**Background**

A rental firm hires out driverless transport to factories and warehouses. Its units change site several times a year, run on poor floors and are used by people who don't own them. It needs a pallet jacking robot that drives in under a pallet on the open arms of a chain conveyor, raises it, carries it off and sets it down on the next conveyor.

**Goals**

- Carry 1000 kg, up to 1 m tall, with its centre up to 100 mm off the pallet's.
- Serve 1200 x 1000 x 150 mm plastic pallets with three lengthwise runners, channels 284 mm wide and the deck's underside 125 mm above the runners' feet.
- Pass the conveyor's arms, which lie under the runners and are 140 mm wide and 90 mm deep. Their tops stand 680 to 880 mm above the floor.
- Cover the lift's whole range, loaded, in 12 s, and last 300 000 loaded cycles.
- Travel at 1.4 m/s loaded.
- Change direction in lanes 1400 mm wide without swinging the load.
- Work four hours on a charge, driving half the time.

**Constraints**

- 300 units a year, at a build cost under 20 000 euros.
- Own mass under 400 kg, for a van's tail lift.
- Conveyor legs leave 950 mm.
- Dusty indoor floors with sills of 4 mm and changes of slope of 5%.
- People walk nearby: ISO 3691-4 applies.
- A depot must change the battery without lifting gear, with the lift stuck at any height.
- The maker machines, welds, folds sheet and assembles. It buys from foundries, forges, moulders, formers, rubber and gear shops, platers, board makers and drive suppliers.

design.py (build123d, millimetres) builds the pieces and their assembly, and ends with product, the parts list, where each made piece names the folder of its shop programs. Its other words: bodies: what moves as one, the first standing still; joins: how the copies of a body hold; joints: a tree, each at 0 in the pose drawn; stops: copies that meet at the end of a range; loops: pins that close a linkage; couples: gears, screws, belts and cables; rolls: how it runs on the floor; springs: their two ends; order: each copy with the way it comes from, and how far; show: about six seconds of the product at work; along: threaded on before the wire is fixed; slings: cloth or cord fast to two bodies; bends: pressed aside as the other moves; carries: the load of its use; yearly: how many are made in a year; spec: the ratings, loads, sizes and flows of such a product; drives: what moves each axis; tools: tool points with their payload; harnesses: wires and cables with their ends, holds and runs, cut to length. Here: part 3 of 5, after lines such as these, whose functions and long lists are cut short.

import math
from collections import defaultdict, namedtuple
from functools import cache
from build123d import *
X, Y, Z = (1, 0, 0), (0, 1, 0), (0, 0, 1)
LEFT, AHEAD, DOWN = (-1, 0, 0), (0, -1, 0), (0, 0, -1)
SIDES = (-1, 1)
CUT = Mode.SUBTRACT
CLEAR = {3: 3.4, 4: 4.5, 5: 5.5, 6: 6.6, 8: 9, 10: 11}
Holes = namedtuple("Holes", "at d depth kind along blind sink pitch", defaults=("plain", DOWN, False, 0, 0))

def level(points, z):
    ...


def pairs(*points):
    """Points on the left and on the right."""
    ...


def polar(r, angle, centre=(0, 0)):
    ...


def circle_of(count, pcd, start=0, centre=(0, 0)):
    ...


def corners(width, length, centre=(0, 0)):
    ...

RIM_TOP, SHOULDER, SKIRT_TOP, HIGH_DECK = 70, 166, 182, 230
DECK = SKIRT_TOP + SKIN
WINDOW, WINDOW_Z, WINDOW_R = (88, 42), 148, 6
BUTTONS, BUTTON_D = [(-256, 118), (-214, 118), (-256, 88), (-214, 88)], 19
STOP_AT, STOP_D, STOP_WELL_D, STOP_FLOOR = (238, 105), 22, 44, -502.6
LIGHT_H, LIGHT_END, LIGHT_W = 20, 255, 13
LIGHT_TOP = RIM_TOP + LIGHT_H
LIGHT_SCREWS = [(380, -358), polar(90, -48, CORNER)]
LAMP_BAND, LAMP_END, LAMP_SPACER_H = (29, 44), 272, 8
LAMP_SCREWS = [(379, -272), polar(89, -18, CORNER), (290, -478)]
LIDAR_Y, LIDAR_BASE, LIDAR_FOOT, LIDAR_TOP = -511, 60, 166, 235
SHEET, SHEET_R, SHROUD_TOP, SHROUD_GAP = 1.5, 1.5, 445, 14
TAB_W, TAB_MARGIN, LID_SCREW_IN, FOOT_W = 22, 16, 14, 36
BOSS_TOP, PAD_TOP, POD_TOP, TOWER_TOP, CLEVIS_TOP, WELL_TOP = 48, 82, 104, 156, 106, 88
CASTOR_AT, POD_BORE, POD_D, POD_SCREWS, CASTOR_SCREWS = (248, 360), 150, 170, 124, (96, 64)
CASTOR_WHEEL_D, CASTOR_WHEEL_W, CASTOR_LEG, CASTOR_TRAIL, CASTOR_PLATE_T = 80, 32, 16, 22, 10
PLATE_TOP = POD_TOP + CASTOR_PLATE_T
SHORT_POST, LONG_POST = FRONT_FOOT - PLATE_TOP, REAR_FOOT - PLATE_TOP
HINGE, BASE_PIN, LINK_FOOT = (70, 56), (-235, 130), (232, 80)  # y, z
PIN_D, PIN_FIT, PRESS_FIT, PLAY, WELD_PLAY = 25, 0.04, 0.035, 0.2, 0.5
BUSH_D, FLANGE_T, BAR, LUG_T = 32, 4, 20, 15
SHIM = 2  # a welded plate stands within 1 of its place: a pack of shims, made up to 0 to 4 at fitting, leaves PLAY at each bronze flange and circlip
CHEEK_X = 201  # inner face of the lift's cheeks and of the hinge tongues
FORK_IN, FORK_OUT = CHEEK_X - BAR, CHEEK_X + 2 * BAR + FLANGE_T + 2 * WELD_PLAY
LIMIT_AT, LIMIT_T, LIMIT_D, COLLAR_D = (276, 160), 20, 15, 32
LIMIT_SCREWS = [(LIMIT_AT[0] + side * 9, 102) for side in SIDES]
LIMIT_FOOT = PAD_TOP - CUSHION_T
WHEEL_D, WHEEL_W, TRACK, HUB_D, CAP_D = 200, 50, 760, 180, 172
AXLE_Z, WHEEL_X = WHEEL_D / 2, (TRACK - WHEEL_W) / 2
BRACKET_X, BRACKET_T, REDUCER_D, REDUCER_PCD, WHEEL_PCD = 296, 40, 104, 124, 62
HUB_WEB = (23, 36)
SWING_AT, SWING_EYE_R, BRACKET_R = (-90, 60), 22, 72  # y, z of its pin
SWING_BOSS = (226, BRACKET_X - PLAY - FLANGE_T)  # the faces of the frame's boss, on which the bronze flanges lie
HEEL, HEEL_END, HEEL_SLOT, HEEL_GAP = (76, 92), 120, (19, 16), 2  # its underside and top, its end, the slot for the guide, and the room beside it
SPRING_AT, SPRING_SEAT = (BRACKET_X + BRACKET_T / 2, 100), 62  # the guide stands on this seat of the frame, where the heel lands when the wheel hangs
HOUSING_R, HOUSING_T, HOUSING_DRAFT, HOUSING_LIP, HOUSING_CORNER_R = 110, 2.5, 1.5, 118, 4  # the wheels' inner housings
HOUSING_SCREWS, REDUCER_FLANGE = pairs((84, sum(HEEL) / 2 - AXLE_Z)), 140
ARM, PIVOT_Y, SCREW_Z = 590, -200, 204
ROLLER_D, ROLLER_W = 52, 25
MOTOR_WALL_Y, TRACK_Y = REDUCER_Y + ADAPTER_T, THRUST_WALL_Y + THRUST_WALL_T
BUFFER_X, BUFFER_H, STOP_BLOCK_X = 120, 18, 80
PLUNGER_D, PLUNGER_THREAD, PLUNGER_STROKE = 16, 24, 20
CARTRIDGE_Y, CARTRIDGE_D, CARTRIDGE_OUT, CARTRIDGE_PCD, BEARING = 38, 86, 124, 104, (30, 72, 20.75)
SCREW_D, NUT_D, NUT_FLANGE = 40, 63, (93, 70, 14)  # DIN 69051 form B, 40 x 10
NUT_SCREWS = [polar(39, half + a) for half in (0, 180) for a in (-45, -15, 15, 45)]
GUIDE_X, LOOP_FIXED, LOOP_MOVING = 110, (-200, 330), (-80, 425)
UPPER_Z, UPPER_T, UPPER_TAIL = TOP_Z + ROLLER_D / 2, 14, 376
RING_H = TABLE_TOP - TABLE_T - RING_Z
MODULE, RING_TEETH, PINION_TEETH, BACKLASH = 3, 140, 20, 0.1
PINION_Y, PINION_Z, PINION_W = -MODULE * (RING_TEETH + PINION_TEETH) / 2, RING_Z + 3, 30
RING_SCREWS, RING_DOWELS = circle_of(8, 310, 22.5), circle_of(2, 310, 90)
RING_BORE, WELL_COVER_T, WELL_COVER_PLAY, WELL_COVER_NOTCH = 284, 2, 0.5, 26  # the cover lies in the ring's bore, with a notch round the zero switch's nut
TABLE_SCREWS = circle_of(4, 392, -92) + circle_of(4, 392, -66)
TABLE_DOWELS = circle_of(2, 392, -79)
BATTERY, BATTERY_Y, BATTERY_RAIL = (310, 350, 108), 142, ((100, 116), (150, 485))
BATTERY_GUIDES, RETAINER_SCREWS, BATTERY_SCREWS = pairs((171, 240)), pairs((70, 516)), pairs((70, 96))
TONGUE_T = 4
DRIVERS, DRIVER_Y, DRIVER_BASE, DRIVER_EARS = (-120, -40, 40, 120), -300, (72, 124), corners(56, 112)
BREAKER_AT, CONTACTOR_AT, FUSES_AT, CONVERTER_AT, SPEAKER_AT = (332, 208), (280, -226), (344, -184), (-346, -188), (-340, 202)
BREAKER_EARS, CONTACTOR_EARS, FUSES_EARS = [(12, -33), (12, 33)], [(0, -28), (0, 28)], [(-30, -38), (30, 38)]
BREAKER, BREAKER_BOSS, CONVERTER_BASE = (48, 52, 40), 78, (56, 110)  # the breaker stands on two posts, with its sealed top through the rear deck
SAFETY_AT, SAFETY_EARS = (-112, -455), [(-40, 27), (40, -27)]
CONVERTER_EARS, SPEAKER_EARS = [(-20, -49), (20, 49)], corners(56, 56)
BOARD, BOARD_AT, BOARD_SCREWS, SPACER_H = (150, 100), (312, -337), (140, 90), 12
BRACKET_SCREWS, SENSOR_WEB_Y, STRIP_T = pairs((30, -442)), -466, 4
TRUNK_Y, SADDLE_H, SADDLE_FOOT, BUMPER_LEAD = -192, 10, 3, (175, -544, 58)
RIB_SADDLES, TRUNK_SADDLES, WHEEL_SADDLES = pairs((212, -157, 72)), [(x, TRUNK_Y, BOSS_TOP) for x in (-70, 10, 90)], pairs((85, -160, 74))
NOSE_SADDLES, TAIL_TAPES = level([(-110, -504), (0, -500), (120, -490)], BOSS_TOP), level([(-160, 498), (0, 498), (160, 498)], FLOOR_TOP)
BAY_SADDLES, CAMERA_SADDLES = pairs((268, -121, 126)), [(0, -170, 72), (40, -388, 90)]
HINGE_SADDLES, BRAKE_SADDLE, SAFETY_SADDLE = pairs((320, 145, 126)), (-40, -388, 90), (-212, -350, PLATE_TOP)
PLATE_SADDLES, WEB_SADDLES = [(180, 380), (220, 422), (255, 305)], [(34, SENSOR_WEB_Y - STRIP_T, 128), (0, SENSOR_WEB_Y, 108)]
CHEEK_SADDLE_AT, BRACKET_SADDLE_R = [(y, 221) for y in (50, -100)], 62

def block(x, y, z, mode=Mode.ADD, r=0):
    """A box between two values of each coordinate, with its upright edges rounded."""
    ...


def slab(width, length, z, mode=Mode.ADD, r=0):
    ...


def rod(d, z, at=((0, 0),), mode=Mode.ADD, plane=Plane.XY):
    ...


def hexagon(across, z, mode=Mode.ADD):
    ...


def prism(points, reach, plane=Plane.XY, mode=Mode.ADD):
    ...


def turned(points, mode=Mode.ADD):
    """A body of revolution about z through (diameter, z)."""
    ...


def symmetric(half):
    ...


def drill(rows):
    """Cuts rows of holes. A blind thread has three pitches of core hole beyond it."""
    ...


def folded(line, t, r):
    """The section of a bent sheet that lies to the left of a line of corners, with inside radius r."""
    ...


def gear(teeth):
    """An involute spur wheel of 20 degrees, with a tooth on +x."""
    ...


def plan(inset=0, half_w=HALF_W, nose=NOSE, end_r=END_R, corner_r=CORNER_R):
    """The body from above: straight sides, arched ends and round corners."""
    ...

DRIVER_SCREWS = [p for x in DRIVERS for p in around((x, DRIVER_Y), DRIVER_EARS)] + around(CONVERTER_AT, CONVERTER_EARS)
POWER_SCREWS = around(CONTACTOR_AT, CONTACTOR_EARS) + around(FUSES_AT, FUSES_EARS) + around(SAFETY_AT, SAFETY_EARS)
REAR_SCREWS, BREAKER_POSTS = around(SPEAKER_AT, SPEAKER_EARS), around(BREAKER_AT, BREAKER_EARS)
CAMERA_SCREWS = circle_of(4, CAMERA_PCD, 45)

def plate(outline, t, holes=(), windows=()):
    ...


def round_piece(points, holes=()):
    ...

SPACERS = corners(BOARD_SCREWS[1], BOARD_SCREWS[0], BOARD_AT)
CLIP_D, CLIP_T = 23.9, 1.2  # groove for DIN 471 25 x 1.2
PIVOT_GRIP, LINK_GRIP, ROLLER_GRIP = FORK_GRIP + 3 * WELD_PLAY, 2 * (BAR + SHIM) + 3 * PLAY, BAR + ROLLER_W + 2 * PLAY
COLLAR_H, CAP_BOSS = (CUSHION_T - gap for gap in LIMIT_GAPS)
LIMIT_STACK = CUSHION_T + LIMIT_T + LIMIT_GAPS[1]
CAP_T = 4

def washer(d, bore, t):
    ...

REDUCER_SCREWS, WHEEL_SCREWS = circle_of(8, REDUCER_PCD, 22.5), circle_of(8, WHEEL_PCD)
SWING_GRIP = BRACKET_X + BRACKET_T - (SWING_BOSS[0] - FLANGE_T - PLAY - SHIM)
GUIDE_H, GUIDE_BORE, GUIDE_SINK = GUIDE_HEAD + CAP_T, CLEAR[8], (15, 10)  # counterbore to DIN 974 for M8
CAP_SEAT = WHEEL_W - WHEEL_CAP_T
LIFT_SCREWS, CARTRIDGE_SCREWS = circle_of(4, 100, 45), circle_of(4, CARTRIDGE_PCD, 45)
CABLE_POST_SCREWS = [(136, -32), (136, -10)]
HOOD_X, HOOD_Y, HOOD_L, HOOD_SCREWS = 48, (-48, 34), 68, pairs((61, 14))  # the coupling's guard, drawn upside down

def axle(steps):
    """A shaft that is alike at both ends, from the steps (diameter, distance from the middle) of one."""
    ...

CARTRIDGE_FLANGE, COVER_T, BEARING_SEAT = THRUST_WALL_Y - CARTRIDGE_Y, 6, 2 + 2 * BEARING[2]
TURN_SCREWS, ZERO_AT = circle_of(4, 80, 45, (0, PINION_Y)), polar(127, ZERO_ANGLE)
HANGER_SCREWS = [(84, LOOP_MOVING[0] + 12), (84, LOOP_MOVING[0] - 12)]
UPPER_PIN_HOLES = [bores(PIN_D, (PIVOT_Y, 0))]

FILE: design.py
@cache
def make_upper_lug():
    return plate([(PIVOT_Y - 16, ROLLER_D / 2), (PIVOT_Y - 24, 0, 20), (PIVOT_Y - 24, -26, 20), (PIVOT_Y + 26, -26, 24), (PIVOT_Y + 32, ROLLER_D / 2)], BAR, UPPER_PIN_HOLES)


PINION_BORE, PINION_KEY = 20, (6, 12.8)  # DIN 6885 6 x 6


@cache
def make_pinion():
    with BuildPart() as pinion:
        extrude(gear(PINION_TEETH), PINION_W, Z)
        rod(PINION_BORE, (0, PINION_W), mode=CUT)
        block((0, PINION_KEY[1]), (-PINION_KEY[0] / 2, PINION_KEY[0] / 2), (0, PINION_W), CUT)
    return pinion.part


# ---------------------------------------------------------------- Folded brackets and boards

LIDAR_SCREWS, EYE_Y = pairs((22, LIDAR_Y + 4)), -540
EYE_SCREWS, SOCKET_SCREWS = pairs((38, EYE_Y)), pairs((52, 130))
LIDAR_LEAD, SENSOR_BRACKET_HOLES = 10, [Holes([(x, SENSOR_WEB_Y, z) for x, y, z in WEB_SADDLES], 4, STRIP_T, "tap", AHEAD)]
BATTERY_END, BATTERY_TOP = BATTERY_Y + BATTERY[1], BOSS_TOP + BATTERY[2]


@cache
def make_sensor_bracket():
    with BuildPart() as bracket:
        line = [(-430, BOSS_TOP + STRIP_T), (SENSOR_WEB_Y, BOSS_TOP + STRIP_T), (SENSOR_WEB_Y, LIDAR_FOOT), (EYE_Y - 10, LIDAR_FOOT)]
        prism(folded(line, STRIP_T, STRIP_T), (-47, 47), Plane.YZ)
        rod(CLEAR[6], (BOSS_TOP, BOSS_TOP + STRIP_T), BRACKET_SCREWS, CUT)
        rod(CLEAR[3], (LIDAR_FOOT - STRIP_T, LIDAR_FOOT), LIDAR_SCREWS + EYE_SCREWS, CUT)
        rod(22, (LIDAR_FOOT - STRIP_T, LIDAR_FOOT), [(0, LIDAR_Y + LIDAR_LEAD)], CUT)
        drill(SENSOR_BRACKET_HOLES)
    return bracket.part


RETAINER_HOLES = [Holes([(x, BATTERY_END + STRIP_T, z) for x, z in SOCKET_SCREWS], 4, STRIP_T, "tap", AHEAD)]


@cache
def make_battery_retainer():
    with BuildPart() as bracket:
        line = [(BATTERY_END - 24, BATTERY_TOP), (BATTERY_END, BATTERY_TOP), (BATTERY_END, BOSS_TOP), (BATTERY_END + 36, BOSS_TOP)]
        prism(folded(line, STRIP_T, STRIP_T), (-85, 85), Plane.YZ)
        rod(CLEAR[6], (BOSS_TOP, BOSS_TOP + STRIP_T), RETAINER_SCREWS, CUT)
        rod(CLEAR[6], (-BATTERY_END, -BATTERY_END - STRIP_T), BATTERY_SCREWS, CUT, Plane.XZ)
        drill(RETAINER_HOLES)
    return bracket.part


@cache
def make_coupling_guard():
    """A sheet folded round three sides of the coupling, with a foot on each leg."""
    with BuildPart() as guard:
        prism(folded(symmetric([(-HOOD_X, HOOD_Y[1]), (-HOOD_X, HOOD_Y[0])]), SHEET, SHEET_R), (SHEET + SHEET_R + 1, HOOD_L))
        prism(folded([(HOOD_X - SHEET, 10), (HOOD_X - SHEET, 0), (HOOD_X + TAB_W, 0)], SHEET, SHEET_R), (-HOOD_Y[1], 40 - HOOD_Y[1]), Plane.XZ)
        mirror(about=Plane.YZ)
        rod(CLEAR[5], (0, SHEET), HOOD_SCREWS, CUT)
    return guard.part


def tie_slots(*spots):
    """Two slots for a cable tie at each (y, z) of the plates that hold the lift's cable loop."""
    with BuildSketch(Plane.YZ.offset(GUIDE_X), mode=Mode.PRIVATE) as slots:
        with Locations(*[(y + side * 8, z) for y, z in spots for side in SIDES]):
            SlotOverall(10, 4, rotation=90)
    extrude(slots.sketch, STRIP_T, mode=CUT)


LOOP_FEED, LOOP_ENTRY = ((LOOP_FIXED[0] - 85, z) for z in (320, 232))


@cache
def make_cable_post():
    with BuildPart() as bracket:
        prism(folded([(GUIDE_X + STRIP_T, LOOP_FEED[0] - 18), (GUIDE_X + STRIP_T, MOTOR_WALL_Y - STRIP_T), (148, MOTOR_WALL_Y - STRIP_T)], STRIP_T, STRIP_T), (154, 345))
        prism([(-50, 154), (-50, 202), (-100, 202, 20), (LOOP_FIXED[0] + 22, 342, 10), (LOOP_FEED[0] - 17, 342, 10), (LOOP_FEED[0] - 17, 215, 10), (-240, 215, 10), (-200, 240, 20),
               (-170, 154, 10)], (100, 150), Plane.YZ, Mode.INTERSECT)
        tie_slots(LOOP_FIXED, LOOP_FEED, LOOP_ENTRY)
        rod(CLEAR[6], (-MOTOR_WALL_Y, STRIP_T - MOTOR_WALL_Y), [(x, SCREW_Z + z) for x, z in CABLE_POST_SCREWS], CUT, Plane.XZ)
    return bracket.part


@cache
def make_cable_hanger():
    with BuildPart() as bracket:
        line = [(72, UPPER_Z - STRIP_T), (GUIDE_X, UPPER_Z - STRIP_T), (GUIDE_X, LOOP_MOVING[1] - 14)]
        prism(folded(line, STRIP_T, STRIP_T), (-LOOP_MOVING[0] - 23, -LOOP_MOVING[0] + 23), Plane.XZ)
        tie_slots(LOOP_MOVING)
        rod(CLEAR[6], (UPPER_Z - STRIP_T, UPPER_Z), HANGER_SCREWS, CUT)
    return bracket.part


PCB = 1.6


@cache
def make_control_board():
    with BuildPart() as board:
        slab(*BOARD, (0, PCB))
        rod(3.2, (0, PCB), corners(*BOARD_SCREWS), CUT)
    return board.part


@cache
def make_lamp_board():
    """Follows the light guide round the corner: front right, and rear left when turned round."""
    with BuildPart() as board:
        with BuildSketch():
            add(plan(LAMP_BAND[0]))
            for at, angle in zip(LAMP_SCREWS, (0, -18, -63)):
                with Locations(polar(-6, angle, at)):
                    SlotCenterToCenter(12, 10, rotation=angle)
            add(plan(LAMP_BAND[1]), mode=CUT)
            with Locations((LAMP_END, -LIGHT_END)):
                Rectangle(200, 400, align=(Align.MIN, Align.MAX), mode=Mode.INTERSECT)
        extrude(amount=PCB)
        rod(3.2, (0, PCB), LAMP_SCREWS, CUT)
    return board.part


@cache
def make_left_lamp_board():
    with BuildPart() as board:
        add(mirror(make_lamp_board(), Plane.YZ, mode=Mode.PRIVATE))
    return board.part


# ---------------------------------------------------------------- Bought drives

Servo = namedtuple("Servo", "flange length spigot pcd screw shaft reach key")
WHEEL_SERVO, LIFT_SERVO, TURN_SERVO = Servo(80, 170, 70, 90, 6, 19, 35, 6), Servo(130, 205, 110, 145, 8, 22, 45, 6), Servo(60, 140, 50, 70, 4, 14, 30, 5)
SERVO_FLANGE_T, LEAD_OUT, LEAD_AT = 10, 8, (0.55, 0.92)  # the power and encoder leads leave at these shares of the length


def servo_case(s):
    """Flange, stator, brake and encoder cap, along -z from the mounting face."""
    with BuildPart() as case:
        slab(s.flange, s.flange, (-SERVO_FLANGE_T, 0), r=s.flange / 16)
        rod(s.spigot - PIN_FIT, (0, 3))
        for z, less in (((-0.62 * s.length, -SERVO_FLANGE_T), 0), ((-0.84 * s.length, -0.62 * s.length), 2)):
            with BuildSketch(Plane.XY.offset(z[0])):
                Rectangle(s.flange - less, s.flange - less)
                Rectangle(s.pcd - 2.4 * s.screw - less, s.pcd - 2.4 * s.screw - less, rotation=45, mode=Mode.INTERSECT)
            extrude(amount=z[1] - z[0])
        rod(0.9 * s.flange, (-s.length, -0.84 * s.length))
        for share in LEAD_AT:
            block((0, s.flange / 2 + LEAD_OUT), (-10, 10), (-share * s.length - 9, -share * s.length + 9))
        turned([(0, -0.95 * s.length - 1), (s.shaft + 0.1, -0.95 * s.length - 1), (s.shaft + 0.1, -0.6 * s.length), (s.flange / 2 + 1, -0.6 * s.length),
                (s.flange / 2 + 1, -19), (s.shaft + 0.1, -19), (s.shaft + 0.1, 3), (0, 3)], CUT)
        rod(CLEAR[s.screw], (-SERVO_FLANGE_T, 0), circle_of(4, s.pcd, 45), CUT)
    return case.part


def servo_rotor(s):
    with BuildPart() as rotor:
        rod(s.shaft, (-0.95 * s.length, s.reach))
        rod(s.flange / 2, (-0.6 * s.length + PLAY, -19 - PLAY))
        block((0, (s.shaft + s.key - 1) / 2), (-s.key / 2, s.key / 2), (10, s.reach - 2))  # DIN 6885
    return rotor.part


def motor_seat(s, plane):
    """The tapped holes for a servo whose shaft points along the plane's z."""
    return Holes([tuple(plane.from_local_coords(p)) for p in level(circle_of(4, s.pcd, 45), 0)], s.screw, 2 * s.screw + 2, "tap", tuple(plane.z_dir))


def sun_shaft(s, length):
    """A reducer's input: a clamping hub with a keyway, from the motor's face."""
    with BuildPart() as hub:
        rod(s.shaft + 12, (6, length))
        rod(s.shaft, (6, s.reach + 1), mode=CUT)
        block((0, (s.shaft + s.key - 1) / 2 + PLAY), (-s.key / 2, s.key / 2), (6, s.reach + 1), CUT)
    return hub.part


def input_room(s, plane, length):
    rod(s.spigot, (0, 4), mode=CUT, plane=plane)
    rod(s.shaft + 6, (0, 6), mode=CUT, plane=plane)
    rod(s.shaft + 12.1, (6 - PLAY, length + 1), mode=CUT, plane=plane)
    drill([motor_seat(s, plane)])


@cache
def make_wheel_motor():
    return servo_case(WHEEL_SERVO)


@cache
def make_wheel_rotor():
    return servo_rotor(WHEEL_SERVO)


@cache
def make_lift_motor():
    return servo_case(LIFT_SERVO)


@cache
def make_lift_rotor():
    return servo_rotor(LIFT_SERVO)


@cache
def make_turn_motor():
    return servo_case(TURN_SERVO)


@cache
def make_turn_rotor():
    return servo_rotor(TURN_SERVO)


WHEEL_INPUT, LIFT_INPUT, TURN_INPUT = Plane.XY.offset(-86), Plane.XY.offset(-95), Plane((0, 50, -85), x_dir=Z, z_dir=AHEAD)
KEY_TOP = 15.5  # of a key 8 x 7 on a shaft of 25
WHEEL_SUN, LIFT_SUN, TURN_SUN = 56 - PLAY, 55 - PLAY, 37
WHEEL_FACE = WHEEL_X + HUB_WEB[0] - BRACKET_X - BRACKET_T
WHEEL_FLANGE_HOLES = [Holes(level(WHEEL_SCREWS, WHEEL_FACE), 8, 16, "tap")]
LIFT_REDUCER_HOLES = [Holes(level(LIFT_SCREWS, 0), 10, 20, "tap")]
TURN_REDUCER_HOLES = [Holes([(x, y - PINION_Y, 0) for x, y in TURN_SCREWS], 6, 13, "tap")]


@cache
def make_wheel_reducer():
    with BuildPart() as case:
        turned([(0, -70), (REDUCER_D - 2, -70), (REDUCER_D, -69), (REDUCER_D, 0), (REDUCER_FLANGE, 0), (REDUCER_FLANGE, 10), (100, 10), (100, WHEEL_FACE - 6), (80.1, WHEEL_FACE - 6),
                (80.1, 0), (90, 0), (90, -30 - PLAY), (0, -30 - PLAY)])
        with BuildSketch(WHEEL_INPUT):
            Rectangle(80, 80)
            Circle(REDUCER_D / 2 - 1, mode=Mode.INTERSECT)
        extrude(amount=16)
        input_room(WHEEL_SERVO, WHEEL_INPUT, WHEEL_SUN)
        rod(CLEAR[8], (0, 10), REDUCER_SCREWS, CUT)
    return case.part


@cache
def make_wheel_flange():
    return round_piece([(0, -30), (88, -30), (88, -PLAY), (80, -PLAY), (80, WHEEL_FACE), (40, WHEEL_FACE), (40, WHEEL_FACE + 3), (38, WHEEL_FACE + 4), (0, WHEEL_FACE + 4)], WHEEL_FLANGE_HOLES)


@cache
def make_wheel_sun():
    return sun_shaft(WHEEL_SERVO, WHEEL_SUN)


@cache
def make_lift_reducer():
    with BuildPart() as case:
        turned([(0, -70), (115, -70), (115, 0), (80 - PIN_FIT, 0), (80 - PIN_FIT, 4), (35.1, 4), (35.1, -10), (82, -10), (82, -40 - PLAY), (0, -40 - PLAY)])
        slab(130, 130, (-95, -70), r=8)
        input_room(LIFT_SERVO, LIFT_INPUT, LIFT_SUN)
        drill(LIFT_REDUCER_HOLES)
    return case.part


@cache
def make_lift_output():
    with BuildPart() as shaft:
        turned([(0, -40), (80, -40), (80, -10 - PLAY), (35, -10 - PLAY), (35, 5), (25, 5), (25, 41), (23, 42), (0, 42)])
        block((0, KEY_TOP), (-4, 4), (8, 40))  # key DIN 6885 8 x 7
    return shaft.part


@cache
def make_lift_sun():
    return sun_shaft(LIFT_SERVO, LIFT_SUN)


@cache
def make_turn_reducer():
    with BuildPart() as case:
        slab(76, 76, (-16, 0), r=8)
        rod(76, (-53, -16))
        rod(60 - PIN_FIT, (0, 4))
        block((-32, 32), (-32, 50), (-117, -53))
        turned([(0, -101), (25.1, -101), (25.1, -40), (52, -40), (52, -20), (25.1, -20), (25.1, 4), (0, 4)], CUT)
        input_room(TURN_SERVO, TURN_INPUT, TURN_SUN)
        drill(TURN_REDUCER_HOLES)
    return case.part


PINION_SEAT = PINION_Z - UPPER_Z
TURN_OUTPUT_HOLES = [Holes([(0, 0, PINION_SEAT + PINION_W - 0.5)], 6, 13, "tap")]


@cache
def make_turn_output():
    with BuildPart() as shaft:
        top = PINION_SEAT + PINION_W - 0.5
        turned([(0, -100), (25, -100), (25, PLAY - 40), (50, PLAY - 40), (50, -20 - PLAY), (25, -20 - PLAY), (25, PINION_SEAT), (PINION_BORE - 0.02, PINION_SEAT),
                (PINION_BORE - 0.02, top - 1), (PINION_BORE - 2, top), (0, top)])
        block((5, 12.5), (-2.98, 2.98), (PINION_SEAT + 2, top - 2))
        drill(TURN_OUTPUT_HOLES)
    return shaft.part


@cache
def make_turn_sun():
    return sun_shaft(TURN_SERVO, TURN_SUN)


JOURNAL = (CARTRIDGE_Y + 2, CARTRIDGE_Y + BEARING_SEAT)
LOCK_NUT_T, LOCK_THREAD = 20, (17, JOURNAL[0] + 3)  # the thread runs on under the first bearing
SCREW_END, COUPLING, COUPLING_SCREWS = LOCK_THREAD[0] - 36, (-57, LOCK_THREAD[0]), (-32, 4)


@cache
def make_key():
    with BuildPart(mode=Mode.PRIVATE) as key:  # DIN 6885 A 8 x 7 x 32
        with BuildSketch(Plane.YZ.offset(KEY_TOP)):
            with Locations((0, (SCREW_END + LOCK_THREAD[0]) / 2)):
                SlotOverall(32, 8, rotation=90)
        extrude(amount=-7)
    return key.part


@cache
def make_ball_screw():
    with BuildPart() as screw:
        turned([(0, SCREW_END), (23, SCREW_END), (25, SCREW_END + 1), (25, LOCK_THREAD[0]), (BEARING[0], LOCK_THREAD[0]), (BEARING[0], JOURNAL[1]), (SCREW_D, JOURNAL[1]),
                (SCREW_D, 416), (SCREW_D - 3, 418), (0, 418)])
        add(make_key(), mode=CUT)
    return screw.part


@cache
def make_ball_nut():
    with BuildPart() as nut:
        d, flats, t = NUT_FLANGE
        turned([(SCREW_D + 0.1, -76), (NUT_D - 2, -76), (NUT_D, -75), (NUT_D, 0), (d, 0), (d, t), (SCREW_D + 0.1, t)])
        slab(d + 10, flats, (-76, t), Mode.INTERSECT)
        rod(CLEAR[8], (0, t), NUT_SCREWS, CUT)
    return nut.part


COUPLING_HOLES = [Holes([(32.5, 0, z) for z in COUPLING_SCREWS], 6, 16.7, "tap", LEFT)]


@cache
def make_coupling():
    with BuildPart() as hub:
        turned([(25, COUPLING[0]), (65, COUPLING[0]), (65, -27), (62, -27), (62, -13), (65, -13), (65, COUPLING[1]), (25, COUPLING[1])])
        block((0, KEY_TOP + 0.3), (-4, 4), COUPLING, CUT)
        drill(COUPLING_HOLES)
    return hub.part


@cache
def make_lock_nut():
    with BuildPart() as nut:  # its ground face, at the top, bears on the cone
        turned([(BEARING[0], 0), (49, 0), (49, LOCK_NUT_T - 2), (44, LOCK_NUT_T - 2), (44, LOCK_NUT_T), (BEARING[0], LOCK_NUT_T)])
        with PolarLocations(24.5, 4):
            Box(4, 5, 2 * LOCK_NUT_T, mode=CUT)
    return nut.part


@cache
def make_bearing_cone():
    return washer(52, BEARING[0], BEARING[2])


@cache
def make_bearing_cup():
    return washer(BEARING[1], 52.1, BEARING[2])


@cache
def make_track_roller():
    return round_piece([(33.1, 0.5), (ROLLER_D - 2, 0.5), (ROLLER_D, 1.5), (ROLLER_D, ROLLER_W - 1.5), (ROLLER_D - 2, ROLLER_W - 0.5), (33.1, ROLLER_W - 0.5),
                        (33.1, ROLLER_W - 2.1), (30.1, ROLLER_W - 2.1), (30.1, 2.1), (33.1, 2.1)])


@cache
def make_roller_race():
    return round_piece([(PIN_D, 0), (32.6, 0), (32.6, 2), (30, 2), (30, ROLLER_W - 2), (32.6, ROLLER_W - 2), (32.6, ROLLER_W), (PIN_D, ROLLER_W)])


@cache
def make_bush():
    bore, seat, end = PIN_D + 0.02, BUSH_D + PRESS_FIT, 20 - FLANGE_T
    return round_piece([(bore, -FLANGE_T), (38, -FLANGE_T), (38, 0), (seat, 0), (seat, end - 1), (BUSH_D - 1, end), (bore, end)])


@cache
def make_circlip():
    with BuildPart() as clip:
        with BuildSketch():
            with Locations((-0.8, 0)):
                Circle(CLIP_D / 2 + 2.4)
            with Locations((14, 3.5), (14, -3.5)):
                Circle(2.6)
                Circle(1, mode=CUT)
            Circle(CLIP_D / 2, mode=CUT)
            Rectangle(CLIP_D, 2.4, align=(Align.MIN, Align.CENTER), mode=CUT)
        extrude(amount=CLIP_T)
    return clip.part


@cache
def make_shim_pack():
    return washer(35, PIN_D + 0.1, SHIM)


PLUNGER_GUIDE, PLUNGER_NECK = 40, 44


@cache
def make_plunger_body():
    with BuildPart() as body:
        turned([(0, 0), (PLUNGER_THREAD - 2, 0), (PLUNGER_THREAD, 1), (PLUNGER_THREAD, PLUNGER_NECK), (0, PLUNGER_NECK)])
        hexagon(27, (BAR, BAR + 10))
        turned([(0, 0), (PLUNGER_D + 0.1, 0), (PLUNGER_D + 0.1, PLUNGER_GUIDE), (8.1, PLUNGER_GUIDE), (8.1, PLUNGER_NECK), (0, PLUNGER_NECK)], CUT)
    return body.part


@cache
def make_plunger_pin():
    """Its knob is reached from the side, under the shroud's foot; with 1000 kg on the table it bears 4 kN."""
    knob = PLUNGER_NECK + PLUNGER_STROKE
    return round_piece([(0, 0), (PLUNGER_D - 2, 0), (PLUNGER_D, 1), (PLUNGER_D, PLUNGER_GUIDE), (8, PLUNGER_GUIDE), (8, knob), (20, knob), (18, knob + 8),
                        (28, knob + 11), (28, knob + 15), (20, knob + 18), (0, knob + 18)])


@cache
def make_buffer():
    return round_piece([(0, -10), (8, -10), (8, 0), (25, 0), (22, BUFFER_H - 2), (18, BUFFER_H), (0, BUFFER_H)])


RACE_D, INNER_RING_H, TEETH_Z = 345, 33, (5, 32)
RING_GEAR_HOLES = [Holes(level(TABLE_SCREWS, RING_H), 8, 18, "tap"), Holes(level(TABLE_DOWELS, RING_H), 8, 12)]


@cache
def make_slewing_race():
    return round_piece([(RING_BORE, 0), (RACE_D - 2, 0), (RACE_D - 2, 14), (RACE_D + 10, 20), (RACE_D - 2, 26), (RACE_D - 2, INNER_RING_H), (RING_BORE, INNER_RING_H)],
                       [Holes(level(RING_SCREWS, INNER_RING_H), CLEAR[8], INNER_RING_H), Holes(level(RING_DOWELS, 0), 8, 11, along=Z)])


@cache
def make_slewing_gear():
    with BuildPart() as ring:
        extrude(Pos(0, 0, TEETH_Z[0]) * gear(RING_TEETH), TEETH_Z[1] - TEETH_Z[0], Z)
        rod(410, (TEETH_Z[1], RING_H))
        turned([(0, 0), (RACE_D + 2, 0), (RACE_D + 2, 15.9), (RACE_D + 10.2, 20), (RACE_D + 2, 24.1), (RACE_D + 2, INNER_RING_H), (372, INNER_RING_H), (372, RING_H), (0, RING_H)], CUT)
        drill(RING_GEAR_HOLES)
    return ring.part


# On a high spot one castor carries its pair's load, 5.3 kN at most. Sills up to 5 are crossed at 0.3 m/s, which brings twice the work that they take.
CASTOR_AXLE, CASTOR_TOP_T, CASTOR_HALF = CASTOR_WHEEL_D / 2 - POD_TOP, 6, CASTOR_LEG / 2 + PLAY + CASTOR_WHEEL_W


@cache
def make_castor_top():
    with BuildPart() as top:
        slab(116, 84, (-CASTOR_TOP_T, 0), r=10)
        rod(76, (-14, -CASTOR_TOP_T))
        rod(CLEAR[8], (-CASTOR_TOP_T, 0), corners(*CASTOR_SCREWS), CUT)
        turned([(0, -14), (40.1, -14), (40.1, -8.1), (52, -8.1), (52, -2.9), (0, -2.9)], CUT)
    return top.part


@cache
def make_castor_fork():
    with BuildPart() as fork:
        turned([(0, -21), (76, -21), (76, -14.1), (40, -14.1), (40, -8), (51, -8), (51, -3), (0, -3)])
        prism([(-26, -21), (CASTOR_TRAIL - 12, CASTOR_AXLE - 16, 12), (CASTOR_TRAIL + 17, CASTOR_AXLE - 16, 12), (34, -21)], (-CASTOR_LEG / 2, CASTOR_LEG / 2), Plane.YZ)
        add(Plane((0, CASTOR_TRAIL, CASTOR_AXLE), z_dir=X) * turned(axle([(17, CASTOR_HALF - 3 + PLAY), (24, CASTOR_HALF - 3 + PLAY), (24, CASTOR_HALF)]), Mode.PRIVATE))
    return fork.part


@cache
def make_castor_wheels():
    """One of a castor's two wheels; each turns by itself, so that they roll round the swivel."""
    d, near, far = CASTOR_WHEEL_D, CASTOR_HALF - CASTOR_WHEEL_W, CASTOR_HALF
    return round_piece([(17.05, near), (d - 6, near), (d, near + 3), (d, far - 3), (d - 6, far), (56, far), (54, far - 3), (17.05, far - 3)])


# ---------------------------------------------------------------- Bought electrics

EAR_T, SOCKET_EAR_T = 4, 8
Port = namedtuple("Port", "by at out row")

PLUGS = {"XT60": (15.5, 8.2), "XT90": (21, 10), "MR60": (19, 8), "SB50": (35.5, 16), "Powerpole 2x5": (39.5, 15.8), "Mini-Fit 2x1": (5.4, 9.6),
         "RJ45": (13.5, 13), "USB-A": (16, 8), "USB-C": (12, 6.5),
         **{f"Micro-Fit 2x{n}": (3 * n + 0.9, 6.9) for n in (2, 3, 4)}, **{f"JST XH {n}": (2.5 * n + 2.3, 5.7) for n in (2, 3, 4, 5, 7, 13)}}
SWITCH_L = 64


def servo_leads(s):
    return {name: Port("lead", (s.flange / 2 + LEAD_OUT, 0, -share * s.length), X, Z) for name, share in zip(("phases", "encoder"), LEAD_AT)}


SOCKETS = {
    "Servo driver": {"supply": Port("XT90", (0, 52, 17), Y, X), "in": Port("Micro-Fit 2x3", (-20, -52, 19), AHEAD, X), "out": Port("Micro-Fit 2x3", (20, -52, 19), AHEAD, X),
                     "phases": Port("MR60", (0, 30, 32), Z, X), "encoder": Port("Micro-Fit 2x4", (0, 0, 32), Z, X), "switches": Port("JST XH 7", (0, -30, 32), Z, X),
                     "speed": Port("JST XH 4", (0, -43, 32), Z, X)},
    "Breaker": {"in": Port("ferrule", (-12, 14, -4), DOWN, X), "out": Port("ferrule", (-12, -14, -4), DOWN, X)},
    "Contactor": {"in": Port("ring M6", (0, 12, 56), (*polar(1, 115), 0), Z), "tap": Port("ring M6", (0, 12, 57.2), X, Z), "out": Port("ring M6", (0, -12, 56), X, Z),
                  "coil": Port("JST XH 4", (*polar(26, 115), 24), (*polar(1, 115), 0), (*polar(1, 25), 0))},
    "Fuse block": {"out": Port("Powerpole 2x5", (-26, 32, 27), LEFT, Z), **{name: Port("ferrule", (12, y, 30), Z, Y) for name, y in (("minus", 8), ("live", -14), ("switched", -36))}},
    "Safety controller": {"board": Port("JST XH 13", (-26, 6, 42), Z, X), "brakes": Port("JST XH 2", (2, 10, 42), Z, X), "lidar": Port("JST XH 7", (34, -10, 42), Z, X),
                          "left": Port("JST XH 4", (19, 10, 42), Z, X), "right": Port("JST XH 4", (38, 10, 42), Z, X)},
    "Converter": {"in": Port("Mini-Fit 2x1", (0, 28, 28), Z, X), "out": Port("Mini-Fit 2x1", (0, -28, 28), Z, X)},
    "Speaker": {"in": Port("JST XH 3", (0, 0, 32), Z, X)},
    "Battery": {"power": Port("SB50", (158, 324, 84), X, Z), "bus": Port("Micro-Fit 2x4", (-158, 324, 84), LEFT, Y), "charge": Port("XT60", (125, BATTERY[1] + 2, 72), Y, X)},
    "Charging socket": {"lead": Port("lead", (2 - WINDOW[0] / 2, 0, 24), LEFT, Y)},
    "Computer": {"top": Port("RJ45", (-52, 47, 15), LEFT, Y), "floor": Port("RJ45", (-52, -35, 15), LEFT, Y), "supply": Port("Micro-Fit 2x2", (-30, -65, 15), AHEAD, X),
                 "lidar": Port("RJ45", (-6, -65, 15), AHEAD, X), "eye": Port("USB-A", (18, -65, 15), AHEAD, X)},
    "Code camera": {"data": Port("RJ45", (18, 0, -28), X, Y)}, "Obstacle camera": {"data": Port("USB-C", (-30, 12, -14), Y, X)},
    "Lidar": {"data": Port("lead", (0, LIDAR_LEAD, 0), DOWN, X), "stop": Port("lead", (-6, LIDAR_LEAD, 0), DOWN, X)},
    "Power button": {"contacts": Port("JST XH 4", (0, 0, -24), DOWN, X)}, "Proximity switch": {"lead": Port("lead", (0, 0, SWITCH_L), Z, X)},
    "Stop switch": {"contacts": Port("JST XH 4", (0, 0, -28), DOWN, X)}, "Push button": {"contacts": Port("JST XH 2", (0, 0, -24), DOWN, X)},
    "Service socket": {"bus": Port("JST XH 5", (0, 0, -24), DOWN, X)}, **dict.fromkeys(("Bumper", "Rear bumper"), {"lead": Port("M8 4", BUMPER_LEAD, Y, X)}),
    "Wheel motor": servo_leads(WHEEL_SERVO), "Lift motor": servo_leads(LIFT_SERVO), "Turn motor": servo_leads(TURN_SERVO)}


def sockets(unit):
    """Adds a unit's sockets and box terminals."""
    for port in SOCKETS[unit].values():
        mouth = Plane(port.at, x_dir=port.row, z_dir=port.out)
        if port.by in PLUGS:
            width, height = PLUGS[port.by]
            for more, z, mode in ((1, -4, Mode.ADD), (PLAY, -2.5, CUT)):
                prism(symmetric([(width / 2 + more, side * (height / 2 + more)) for side in SIDES]), (z, 0), mouth, mode)
        elif port.by == "ferrule":
            prism(symmetric([(6, -8), (6, 8)]), (-7, 0), mouth)


def cased(name, size, base, ears, lumps=()):
    """A unit in a case on a base with screw holes; lumps are (x, y, z) ranges that stand out of it."""
    with BuildPart() as unit:
        slab(*base, (0, EAR_T), r=3)
        slab(*size[:2], (EAR_T, size[2]), r=2)
        for x, y, z in lumps:
            block(x, y, z)
        sockets(name)
        rod(CLEAR[4], (0, EAR_T), ears, CUT)
    return unit.part


@cache
def make_servo_driver():
    return cased("Servo driver", (72, 100, 30), DRIVER_BASE, DRIVER_EARS)


@cache
def make_breaker():
    with BuildPart() as unit:
        width, length, top = BREAKER
        slab(width, 80, (0, EAR_T), r=6)
        slab(width, length, (EAR_T, top), r=6)
        rod(36, (top, top + 3))
        slab(8, 34, (top, top + 16), r=3)  # the handle, with an eye for a padlock
        rod(6.5, (-4, 4), [(10, top + 10)], CUT, Plane.YZ)
        sockets("Breaker")
        rod(CLEAR[5], (0, EAR_T), BREAKER_EARS, CUT)
    return unit.part


@cache
def make_safety_controller():
    return cased("Safety controller", (100, 44, 40), (100, 64), SAFETY_EARS)


@cache
def make_contactor():
    with BuildPart() as unit:
        slab(48, 68, (0, EAR_T), r=20)
        rod(46, (EAR_T, 52))
        rod(14, (52, 56), circle_of(2, 24, 90))
        rod(6, (56, 66), circle_of(2, 24, 90))
        sockets("Contactor")
        rod(CLEAR[4], (0, EAR_T), CONTACTOR_EARS, CUT)
    return unit.part


@cache
def make_fuse_block():
    fuses = [((-20, -2), (y - 2.5, y + 2.5), (23, 36)) for y in range(-40, 9, 12)]
    return cased("Fuse block", (48, 96, 24), (70, 96), FUSES_EARS, [((-24, 0), (20, 44), (23, 50)), *fuses])


@cache
def make_converter():
    return cased("Converter", (56, 84, 26), CONVERTER_BASE, CONVERTER_EARS, [((x - 1, x + 1), (-18, 18), (25, 32)) for x in range(-24, 25, 8)])


@cache
def make_speaker():
    with BuildPart() as unit:
        slab(66, 66, (0, EAR_T), r=5)
        turned([(0, EAR_T), (60, EAR_T), (36, 18), (36, 30), (0, 30)])
        turned([(0, 0), (56, 0), (20, 14), (0, 14)], CUT)
        sockets("Speaker")
        rod(CLEAR[4], (0, EAR_T), SPEAKER_EARS, CUT)
    return unit.part


BATTERY_HOLES = [Holes([(x, BATTERY[1], z - BOSS_TOP) for x, z in BATTERY_SCREWS], 6, 11, "tap", AHEAD)]


@cache
def make_battery():
    with BuildPart() as pack:
        width, length, height = BATTERY
        block((-width / 2, width / 2), (0, length), (0, height))
        fillet(pack.edges().filter_by(Axis.X).group_by(Axis.Z)[-1], 5)
        block((-65, 65), (length - 12, length), (height - 38, height - 14), CUT)  # hand grip
        tongue = BATTERY_GUIDES[0][1] - BATTERY_Y
        block((-width / 2 - 5, width / 2 + 5), (tongue - 4, tongue + 22), (0, TONGUE_T))  # slides under the two guide washers
        drill(BATTERY_HOLES)
        sockets("Battery")
    return pack.part


@cache
def make_charging_socket():
    with BuildPart() as socket:
        block((-60, 60), (-30, -6), (0, SOCKET_EAR_T), r=4)
        slab(WINDOW[0] - 4, WINDOW[1] - 4, (0, 60), r=5)
        slab(WINDOW[0] - 14, WINDOW[1] - 14, (35, 60), CUT, 4)
        rod(12, (35, 52), pairs((14, 0)))
        rod(CLEAR[4], (0, SOCKET_EAR_T), [(x, z - WINDOW_Z) for x, z in SOCKET_SCREWS], CUT)
    return socket.part


@cache
def make_computer():
    with BuildPart() as unit:
        slab(BOARD[1], BOARD[0], (0, 2), r=3)
        slab(BOARD[1], BOARD[0] - 24, (2, 28), r=3)
        add([block((x - 1, x + 1), (-58, 58), (28, 34), Mode.PRIVATE) for x in range(-42, 43, 12)])
        sockets("Computer")
        rod(3.4, (0, 2), corners(BOARD_SCREWS[1], BOARD_SCREWS[0]), CUT)
    return unit.part


@cache
def make_code_camera():
    with BuildPart() as unit:
        turned([(0, 0), (126, 0), (126, EAR_T), (96, EAR_T), (96, 26), (88, 26), (60, 16), (26, 16), (26, 24), (18, 24), (18, 21), (0, 21)])
        slab(32, 32, (-40, 0), r=3)
        sockets("Code camera")
        rod(CLEAR[4], (0, EAR_T), CAMERA_SCREWS, CUT)
    return unit.part


LIDAR_HOLES = [Holes([(x, y - LIDAR_Y, 0) for x, y in LIDAR_SCREWS], 3, 7, "tap", Z)]
EYE_HOLES = [Holes([(x, 0, 0) for x, y in EYE_SCREWS], 3, 7, "tap")]


@cache
def make_lidar():
    with BuildPart() as unit:
        base, top = DECK + 11 - LIDAR_FOOT, LIDAR_TOP - LIDAR_FOOT
        slab(LIDAR_BASE, LIDAR_BASE, (0, base), r=7)
        turned([(0, base), (44, base), (44, base + 17), (40, base + 19), (38, top - 9), (40, top - 9), (40, top - 2), (36, top), (0, top)])
        block((-6, 6), (14, 25), (base, top - 1), r=2)
        drill(LIDAR_HOLES)
    return unit.part


@cache
def make_obstacle_camera():
    with BuildPart() as unit:
        slab(88, 24, (-28, 0), r=3)
        rod(12, (10, 12), [(-26, -15), (0, -15), (26, -15)], CUT, Plane.XZ)
        sockets("Obstacle camera")
        drill(EYE_HOLES)
    return unit.part


@cache
def make_proximity_switch():
    return round_piece([(0, 0), (11, 0), (12, 0.5), (12, SWITCH_L - 2), (8, SWITCH_L), (0, SWITCH_L)])


def control(name, section):
    with BuildPart() as unit:
        turned(section)
        sockets(name)
    return unit.part


@cache
def make_stop_switch():
    return control("Stop switch", [(0, -28), (STOP_D, -28), (STOP_D, 0), (39, 0), (39, 2), (26, 3), (26, 8), (14, 8), (14, 2), (0, 2)])


@cache
def make_stop_button():
    return round_piece([(0, 2), (14, 2), (14, 12), (31, 12), (31, 21), (28, 24), (16, 25.5), (0, 26)])


@cache
def push_button(name):
    return control(name, [(0, -24), (BUTTON_D, -24), (BUTTON_D, 0), (22, 0), (22, 1), (20, 2), (16, 2), (16, 1), (13, 1), (13, 2), (0, 2)])


@cache
def make_service_socket():
    return control("Service socket", [(0, -24), (BUTTON_D, -24), (BUTTON_D, 0), (25, 0), (25, 4), (14, 4), (14, -8), (0, -8)])


# ---------------------------------------------------------------- Standard parts

@cache
def cap_screw(d, length):
    with BuildPart() as screw:
        head = {3: 5.5, 4: 7, 5: 8.5, 6: 10, 8: 13, 10: 16}[d]
        turned([(0, -length), (d - 1, -length), (d, 0.5 - length), (d, 0), (head, 0), (head, 0.9 * d), (head - 0.2 * d, d), (0, d)])
        hexagon({3: 2.5, 4: 3, 5: 4, 6: 5, 8: 6, 10: 8}[d], (0.45 * d, d), CUT)
    return screw.part


@cache
def button_screw(d, length):
    with BuildPart() as screw:
        head, h, key = {5: (9.5, 2.75, 3), 6: (10.5, 3.3, 4)}[d]
        dome = [(head * a, h * b) for a, b in ((1, 0), (1, 0.15), (0.9, 0.4), (0.68, 0.76), (0.4, 1), (0, 1))]
        turned([(0, -length), (d - 1, -length), (d, 0.5 - length), (d, 0), *dome])
        hexagon(key, (0.3 * h, h), CUT)
    return screw.part


@cache
def sunk_screw(d, length):
    with BuildPart() as screw:
        turned([(0, -length), (d - 1, -length), (d, 0.5 - length), (d, -0.62 * d), (2.24 * d, 0), (0, 0)])
        hexagon(5, (-0.45 * d, 0), CUT)
    return screw.part


@cache
def make_sheet_screw():
    with BuildPart() as screw:
        turned([(0, -6.5), (0.7, -6.5), (3.5, -3.7), (3.5, 0), (6.6, 0), (6.6, 1.6), (4.4, 2.8), (0, 2.8)])
        slab(3.4, 0.8, (1.2, 2.8), CUT)
        slab(0.8, 3.4, (1.2, 2.8), CUT)
    return screw.part


@cache
def thin_nut(d, across, t):
    with BuildPart() as nut:
        hexagon(across, (0, t))
        rod(d, (0, t), mode=CUT)
    return nut.part


@cache
def make_set_screw():
    with BuildPart() as screw:
        turned([(0, -12), (4, -12), (6, -11), (6, 0), (0, 0)])
        hexagon(3, (-3.5, 0), CUT)
    return screw.part


@cache
def make_dowel():
    return round_piece([(0, 0), (6.4, 0), (8, 0.8), (8, 19.2), (6.4, 20), (0, 20)])


@cache
def make_clinch_nut():
    return round_piece([(5, -0.9), (6.4, -0.9), (6.4, 0), (8.7, 0), (8.7, 2), (5, 2)])


@cache
def spacer(d, across, height=SPACER_H):
    with BuildPart() as pillar:
        hexagon(across, (0, height))
        rod(d, (-6, 0))
        rod(d, (max(3, height - 9), height), mode=CUT)
    return pillar.part


@cache
def make_tie_saddle():
    with BuildPart() as saddle:
        prism(symmetric([(11, 0), (11, 3), (7, SADDLE_H)]), (-8, 8), Plane.XZ)
        slab(5.4, 16, (7, 8.6), CUT)
        turned([(0, 0), (CLEAR[4], 0), (CLEAR[4], SADDLE_FOOT), (8, SADDLE_FOOT), (8, SADDLE_H), (0, SADDLE_H)], CUT)
    return saddle.part


@cache
def make_wide_washer():
    return washer(30, CLEAR[6], 2)


# ---------------------------------------------------------------- Places, in the order of assembly

AT, BODIES, JOINS = defaultdict(list), defaultdict(list, {"front frame": []}), []
FRONT, REAR = "front frame", "rear frame"
HERE, TURNED = Location(), Rot(0, 0, 180)
HAND = {-1: "left", 1: "right"}  # as seen from ahead


def fit(piece, places, body):
    """Notes where copies of a piece stand and what they move with; gives their names."""
    names = []
    for place in places if isinstance(places, list) else [places]:
        AT[piece].append(place)
        names.append(f"{piece}-{len(AT[piece])}")
    BODIES[body] += names
    return names


def joined(names, to, how):
    JOINS.extend([name, other, how] for name, other in zip(names, to * len(names) if len(to) == 1 else to))
    return names


def put(names, way=Z, travel=200, **more):
    return {"put": names, "from": [round(v, 5) for v in way], "travel": travel, **more}


def group(name, steps, way, travel):
    return [{"group": name, "steps": steps}, put(["@" + name], way, travel)]


def facing(at, way, x_dir=None):
    return Plane(at, x_dir=x_dir, z_dir=way).location


def screws(piece, points, body, way=Z, travel=None):
    """Screws whose heads bear at the points and look along a way."""
    # All that clamp metal on metal, and the posts and set screws, are set with medium threadlocker; it is no piece here
    return put(fit(piece, [facing(p, way) for p in points], body), way, travel or float(piece.rpartition("x")[2]) + 2)


def moved(place, points, z):
    return [tuple((place * Pos(*p, z)).position) for p in points]


def upright(side, x, t=BAR):
    """The place of a plate drawn in y and z, with its inner face x from the middle."""
    return Plane.YZ.offset(x if side > 0 else -x - t).location


def across(side, x, at, way=1):
    """A place on a crosswise axis, looking outward (or inward, with way = -1)."""
    return facing((side * x, *at), (side * way, 0, 0), Z)


def corner_place(side, end, at, z, t):
    """A flat piece drawn for the front right corner, turned or turned over for another."""
    return (TURNED if end > 0 else HERE) * (Pos(*at, z) if side * end < 0 else Pos(-at[0], at[1], z + t) * Rot(0, 180, 0))


def bush(side, x, at, way, body, seat):
    """A bush whose flange lies on the face at x; way = 1 if it is pressed outward."""
    return put(joined(fit("Bush", across(side, x, at, way), body), seat, "press"), (-side * way, 0, 0), 22)


def shim(side, x, at, body, way, travel=45):
    """A shim pack with its inner face x from the middle."""
    return put(fit("Shim pack", across(side, x, at), body), way, travel)


def pinned(piece, grip, side, x, at, way, body, seat=(), sunk=0, under=()):
    """A headed pin, pushed in from the face at x, what goes under its circlip, and the circlip."""
    place = across(side, x, at, way)
    pin = joined(fit(piece, place, body), seat, "press")
    return [put(pin, (-side * way, 0, 0), grip + sunk + 6), *under, put(joined(fit("Circlip", place * Pos(0, 0, grip + 0.05), body), pin, "snap"), (side * way, 0, 0), 5)]


def shimmed(side, x, at, body):
    """The shim pack under a circlip, on a welded plate's inner face at x."""
    return [shim(side, x - SHIM, at, body, (-side, 0, 0), 10)]


SADDLES = {}


def saddles(points, body, way=Z, along=X, screw="Screw M4x12"):
    """Screws a cable tie saddle on at each point."""
    seats = [Plane(p, x_dir=along, z_dir=way) for p in points]
    names = fit("Tie saddle", [seat.location for seat in seats], body)
    SADDLES.update(zip(points, zip(names, seats)))
    return [put(names, way, 30), screws(screw, [tuple(seat.offset(SADDLE_FOOT).origin) for seat in seats], body, way, 30)]


ORDER = [{"put": fit("Front frame", HERE, FRONT)}]
ORDER += [*saddles(RIB_SADDLES + TRUNK_SADDLES + NOSE_SADDLES, FRONT), *saddles([CAMERA_SADDLES[0], BRAKE_SADDLE, *BAY_SADDLES], FRONT, Z, Y), *saddles(CAMERA_SADDLES[1:], FRONT, Z, (3, -1, 0))]
for side, at in zip(SIDES, WHEEL_SADDLES):
    ORDER += saddles([at], FRONT, Z, (side, 2, 0))

# The hinge
rear_frame = fit("Rear frame", HERE, REAR)
ORDER += group("rear chassis", [{"put": rear_frame}, *saddles(HINGE_SADDLES, REAR, Z, Y),
                                *[bush(side, CHEEK_X + BAR, HINGE, -1, REAR, rear_frame) for side in SIDES]], Y, 100)
for side in SIDES:
    ORDER += pinned("Pivot pin", PIVOT_GRIP, side, FORK_OUT + PLAY, HINGE, -1, FRONT, ["Front frame-1"])
LIMITS, LIMIT_TOP = pairs(LIMIT_AT), LIMIT_FOOT + LIMIT_STACK + CAP_BOSS + CAP_T
ORDER += [put(fit("Limit shaft", [Pos(*p, LIMIT_FOOT) for p in LIMITS], REAR)),
          put(fit("Cushion", [Pos(*p, LIMIT_FOOT) for p in LIMITS], REAR)),
          put(fit("Limit arm", [Pos(*p, PAD_TOP) for p in LIMITS], FRONT)),
          screws("Screw M8x40", level(pairs(*LIMIT_SCREWS), PAD_TOP + LIMIT_T), FRONT),
          put(fit("Cushion", [Pos(*p, PAD_TOP + LIMIT_T) for p in LIMITS], REAR)),
          put(fit("Stop cap", [facing((*p, LIMIT_TOP), DOWN) for p in LIMITS], REAR)),
          screws("Screw M8x25", level(LIMITS, LIMIT_TOP), REAR)]

# Lamp boards and castors
ON_PLATE, LAMPS, TWINS = {}, {}, {"inner": -1, "outer": 1}
CORNERS = {f"{'front' if end < 0 else 'rear'} {HAND[side]}": (side, end, FRONT if end < 0 else REAR) for end in SIDES for side in SIDES}
for name, (side, end, body) in CORNERS.items():
    spots = [(side * x, -end * y) for x, y in LAMP_SCREWS]
    LAMPS[name] = fit("Lamp board" if side * end < 0 else "Left lamp board", (TURNED if end > 0 else HERE) * Pos(0, 0, RIM_TOP + LAMP_SPACER_H), body)
    ORDER += [put(fit("Lamp spacer", [Pos(*p, RIM_TOP) for p in spots], body)), put(LAMPS[name]), screws("Screw M3x6", level(spots, RIM_TOP + LAMP_SPACER_H + PCB), body)]
    at = (side * CASTOR_AT[0], end * CASTOR_AT[1])
    top = Pos(*at, POD_TOP)
    ORDER += group(name + " castor", [
        {"put": fit("Castor plate" if end < 0 else "Rear castor plate", corner_place(side, end, (CASTOR_AT[0], -CASTOR_AT[1]), POD_TOP, CASTOR_PLATE_T), body)},
        put(fit("Castor top", top, body) + fit("Castor fork", top, name + " fork")
            + [fit("Castor wheels", top * facing((0, CASTOR_TRAIL, CASTOR_AXLE), (way * side, 0, 0)), f"{name} {twin} castor")[0] for twin, way in TWINS.items()], DOWN, 30),
        screws("Screw M8x16", level(corners(*CASTOR_SCREWS, at), POD_TOP - CASTOR_TOP_T), body, DOWN, 120)], Z, 150)
    ORDER.append(screws("Screw M8x25", level(corners(POD_SCREWS, POD_SCREWS, at), PLATE_TOP), body))
    ON_PLATE[name] = [(side * x, end * y, PLATE_TOP) for x, y in (PLATE_SADDLES[:2] if end < 0 else PLATE_SADDLES[1:])]
    ORDER += saddles(ON_PLATE[name], body, Z, X if end < 0 else Y)
ORDER += saddles([SAFETY_SADDLE], FRONT, Z, (1, -2, 0))


def gearmotor(kind, output, servo, place, seat, body, turning, rotor):
    """A reducer with its servo screwed on."""
    motor = place * seat.location
    back = tuple(-Plane(motor).z_dir)
    return [{"put": fit(kind + " reducer", place, body) + fit(output, place, turning) + fit(kind + " sun", motor, rotor)},
            put(fit(kind + " motor", motor, body) + fit(kind + " rotor", motor, rotor), back, servo.reach + 5),
            screws({4: "Screw M4x16", 6: "Screw M6x20", 8: "Screw M8x25"}[servo.screw], moved(motor, circle_of(4, servo.pcd, 45), -SERVO_FLANGE_T), body, back)]


# Drive units and wheels
BRACKET_SADDLES = pairs((BRACKET_X, 0, AXLE_Z + BRACKET_SADDLE_R))
BRACKETS = {-1: "Left drive bracket", 1: "Drive bracket"}
for side in SIDES:
    name, swing, out = HAND[side] + " wheel", HAND[side] + " swing", (side, 0, 0)
    reducer, wheel = (facing((side * x, 0, AXLE_Z), out, AHEAD) for x in (BRACKET_X + BRACKET_T, WHEEL_X))
    unit = gearmotor("Wheel", "Wheel flange", WHEEL_SERVO, reducer, WHEEL_INPUT, swing, name, name + " rotor")
    bracket = fit(BRACKETS[side], facing((side * BRACKET_X, 0, AXLE_Z), out, (0, side, 0)), swing)
    pin, *clip = pinned("Swing pin", SWING_GRIP, side, BRACKET_X + BRACKET_T, SWING_AT, -1, swing, bracket, under=shimmed(side, SWING_BOSS[0] - FLANGE_T - PLAY, SWING_AT, swing))
    ORDER += [*[bush(side, x, SWING_AT, way, FRONT, ["Front frame-1"]) for x, way in zip(SWING_BOSS, (1, -1))],
              {"group": HAND[side] + " drive", "steps": [{"put": bracket}, pin, put(unit[0]["put"], out, 95), screws("Screw M8x25", moved(reducer, REDUCER_SCREWS, 10), swing, out), *unit[1:],
                                                         *saddles([BRACKET_SADDLES[side > 0]], swing, (-side, 0, 0), Y)]},
              {"put": [f"@{HAND[side]} drive"], "path": [[side * (SWING_GRIP - BRACKET_T + 6), 0, 0], [0, 0, 200]]}, *clip]
    at = (side * SPRING_AT[0], SPRING_AT[1])
    guide = fit("Spring guide", Pos(*at, SPRING_SEAT), FRONT)
    ORDER += [put(fit("Wheel spring", Pos(*at, HEEL[1]), FRONT)),
              *group(HAND[side] + " spring guide", [{"put": guide}, put(joined(fit("Wheel buffer", Pos(*at, HEEL[1]), FRONT), guide, "press"), DOWN, 50)], Z, 100),
              screws("Screw M8x70", [(*at, SPRING_SEAT + GUIDE_H - GUIDE_SINK[1])], FRONT)]
    seat = facing((side * (BRACKET_X + BRACKET_T), 0, AXLE_Z), out, (0, side, 0))
    housing = fit("Wheel housing", seat, swing)
    ORDER += [put(housing, out, 80), screws("Screw M5x12", moved(seat, HOUSING_SCREWS, HOUSING_T), swing, out), put(joined(fit("Housing seal", seat, swing), housing, "glue"), out, 40)]
    hub = fit("Wheel hub", wheel, name)
    ORDER += [*group(name, [{"put": hub}, put(joined(fit("Tyre", wheel, name), hub, "overmould"), out, 60)], out, 60),
              screws("Screw M8x25", moved(wheel, WHEEL_SCREWS, HUB_WEB[1]), name, out),
              put(fit("Cap spacer", wheel * Pos(0, 0, HUB_WEB[1]), name), out, 30),
              put(fit("Wheel cap", wheel * Pos(0, 0, CAP_SEAT), name), out, 20), screws("Button screw M5x10", moved(wheel, [(0, 0)], WHEEL_W), name, out)]

# Electrics on the frames
DRIVER_AT = [Pos(x, DRIVER_Y, BOSS_TOP) for x in DRIVERS]  # lift, left wheel, right wheel, turntable
BOARD_Z = PLATE_TOP + SPACER_H
ORDER += [put(fit("Code camera", facing((0, 0, WELL_TOP + EAR_T), DOWN, AHEAD), FRONT)), screws("Screw M4x12", level(CAMERA_SCREWS, WELL_TOP + EAR_T), FRONT),
          put(fit("Servo driver", DRIVER_AT, FRONT)),
          *[put(fit(piece, Pos(*at, BOSS_TOP), body)) for piece, at, body in (("Contactor", CONTACTOR_AT, FRONT), ("Fuse block", FUSES_AT, FRONT), ("Converter", CONVERTER_AT, FRONT),
                                                                              ("Safety controller", SAFETY_AT, FRONT), ("Speaker", SPEAKER_AT, REAR))],
          screws("Screw M4x12", level(DRIVER_SCREWS + POWER_SCREWS, BOSS_TOP + EAR_T), FRONT), screws("Screw M4x12", level(REAR_SCREWS, BOSS_TOP + EAR_T), REAR, Z, 100),
          put(fit("Long post", [Pos(*p, BREAKER_BOSS) for p in BREAKER_POSTS], REAR), Z, 12), put(fit("Breaker", Pos(*BREAKER_AT, BREAKER_BOSS + LONG_POST), REAR)),
          screws("Screw M5x12", level(BREAKER_POSTS, BREAKER_BOSS + LONG_POST + EAR_T), REAR),
          put(fit("Spacer", [Pos(*p, PLATE_TOP) for p in pairs(*SPACERS)], FRONT)),
          put(fit("Control board", Pos(-BOARD_AT[0], BOARD_AT[1], BOARD_Z) * Rot(0, 0, 90), FRONT)), put(fit("Computer", Pos(*BOARD_AT, BOARD_Z), FRONT)),
          screws("Screw M3x8", [(x, y, BOARD_Z + (2 if x > 0 else PCB)) for x, y in pairs(*SPACERS)], FRONT),
          *group("nose sensors", [{"put": fit("Sensor bracket", HERE, FRONT)}, put(fit("Lidar", Pos(0, LIDAR_Y, LIDAR_FOOT), FRONT)),
                                  screws("Screw M3x8", level(LIDAR_SCREWS, LIDAR_FOOT - STRIP_T), FRONT, DOWN),
                                  put(fit("Obstacle camera", Pos(0, EYE_Y, LIDAR_FOOT - STRIP_T), FRONT), DOWN, 30),
                                  screws("Screw M3x8", level(EYE_SCREWS, LIDAR_FOOT), FRONT),
                                  *saddles(WEB_SADDLES[:1], FRONT, AHEAD, X, "Screw M4x8"), *saddles(WEB_SADDLES[1:], FRONT, Y, X, "Screw M4x8")], Z, 200),
          screws("Screw M6x12", level(BRACKET_SCREWS, BOSS_TOP + STRIP_T), FRONT)]
for side, end, body in CORNERS.values():
    guide = corner_place(side, end, (0, 0), RIM_TOP, LIGHT_H)
    ORDER += [put(fit("Light guide", guide, body)), screws("Screw M4x30", [(side * x, -end * y, LIGHT_TOP) for x, y in LIGHT_SCREWS], body)]
STOP_PLACE = facing((STOP_AT[0], STOP_FLOOR, STOP_AT[1]), AHEAD, X)
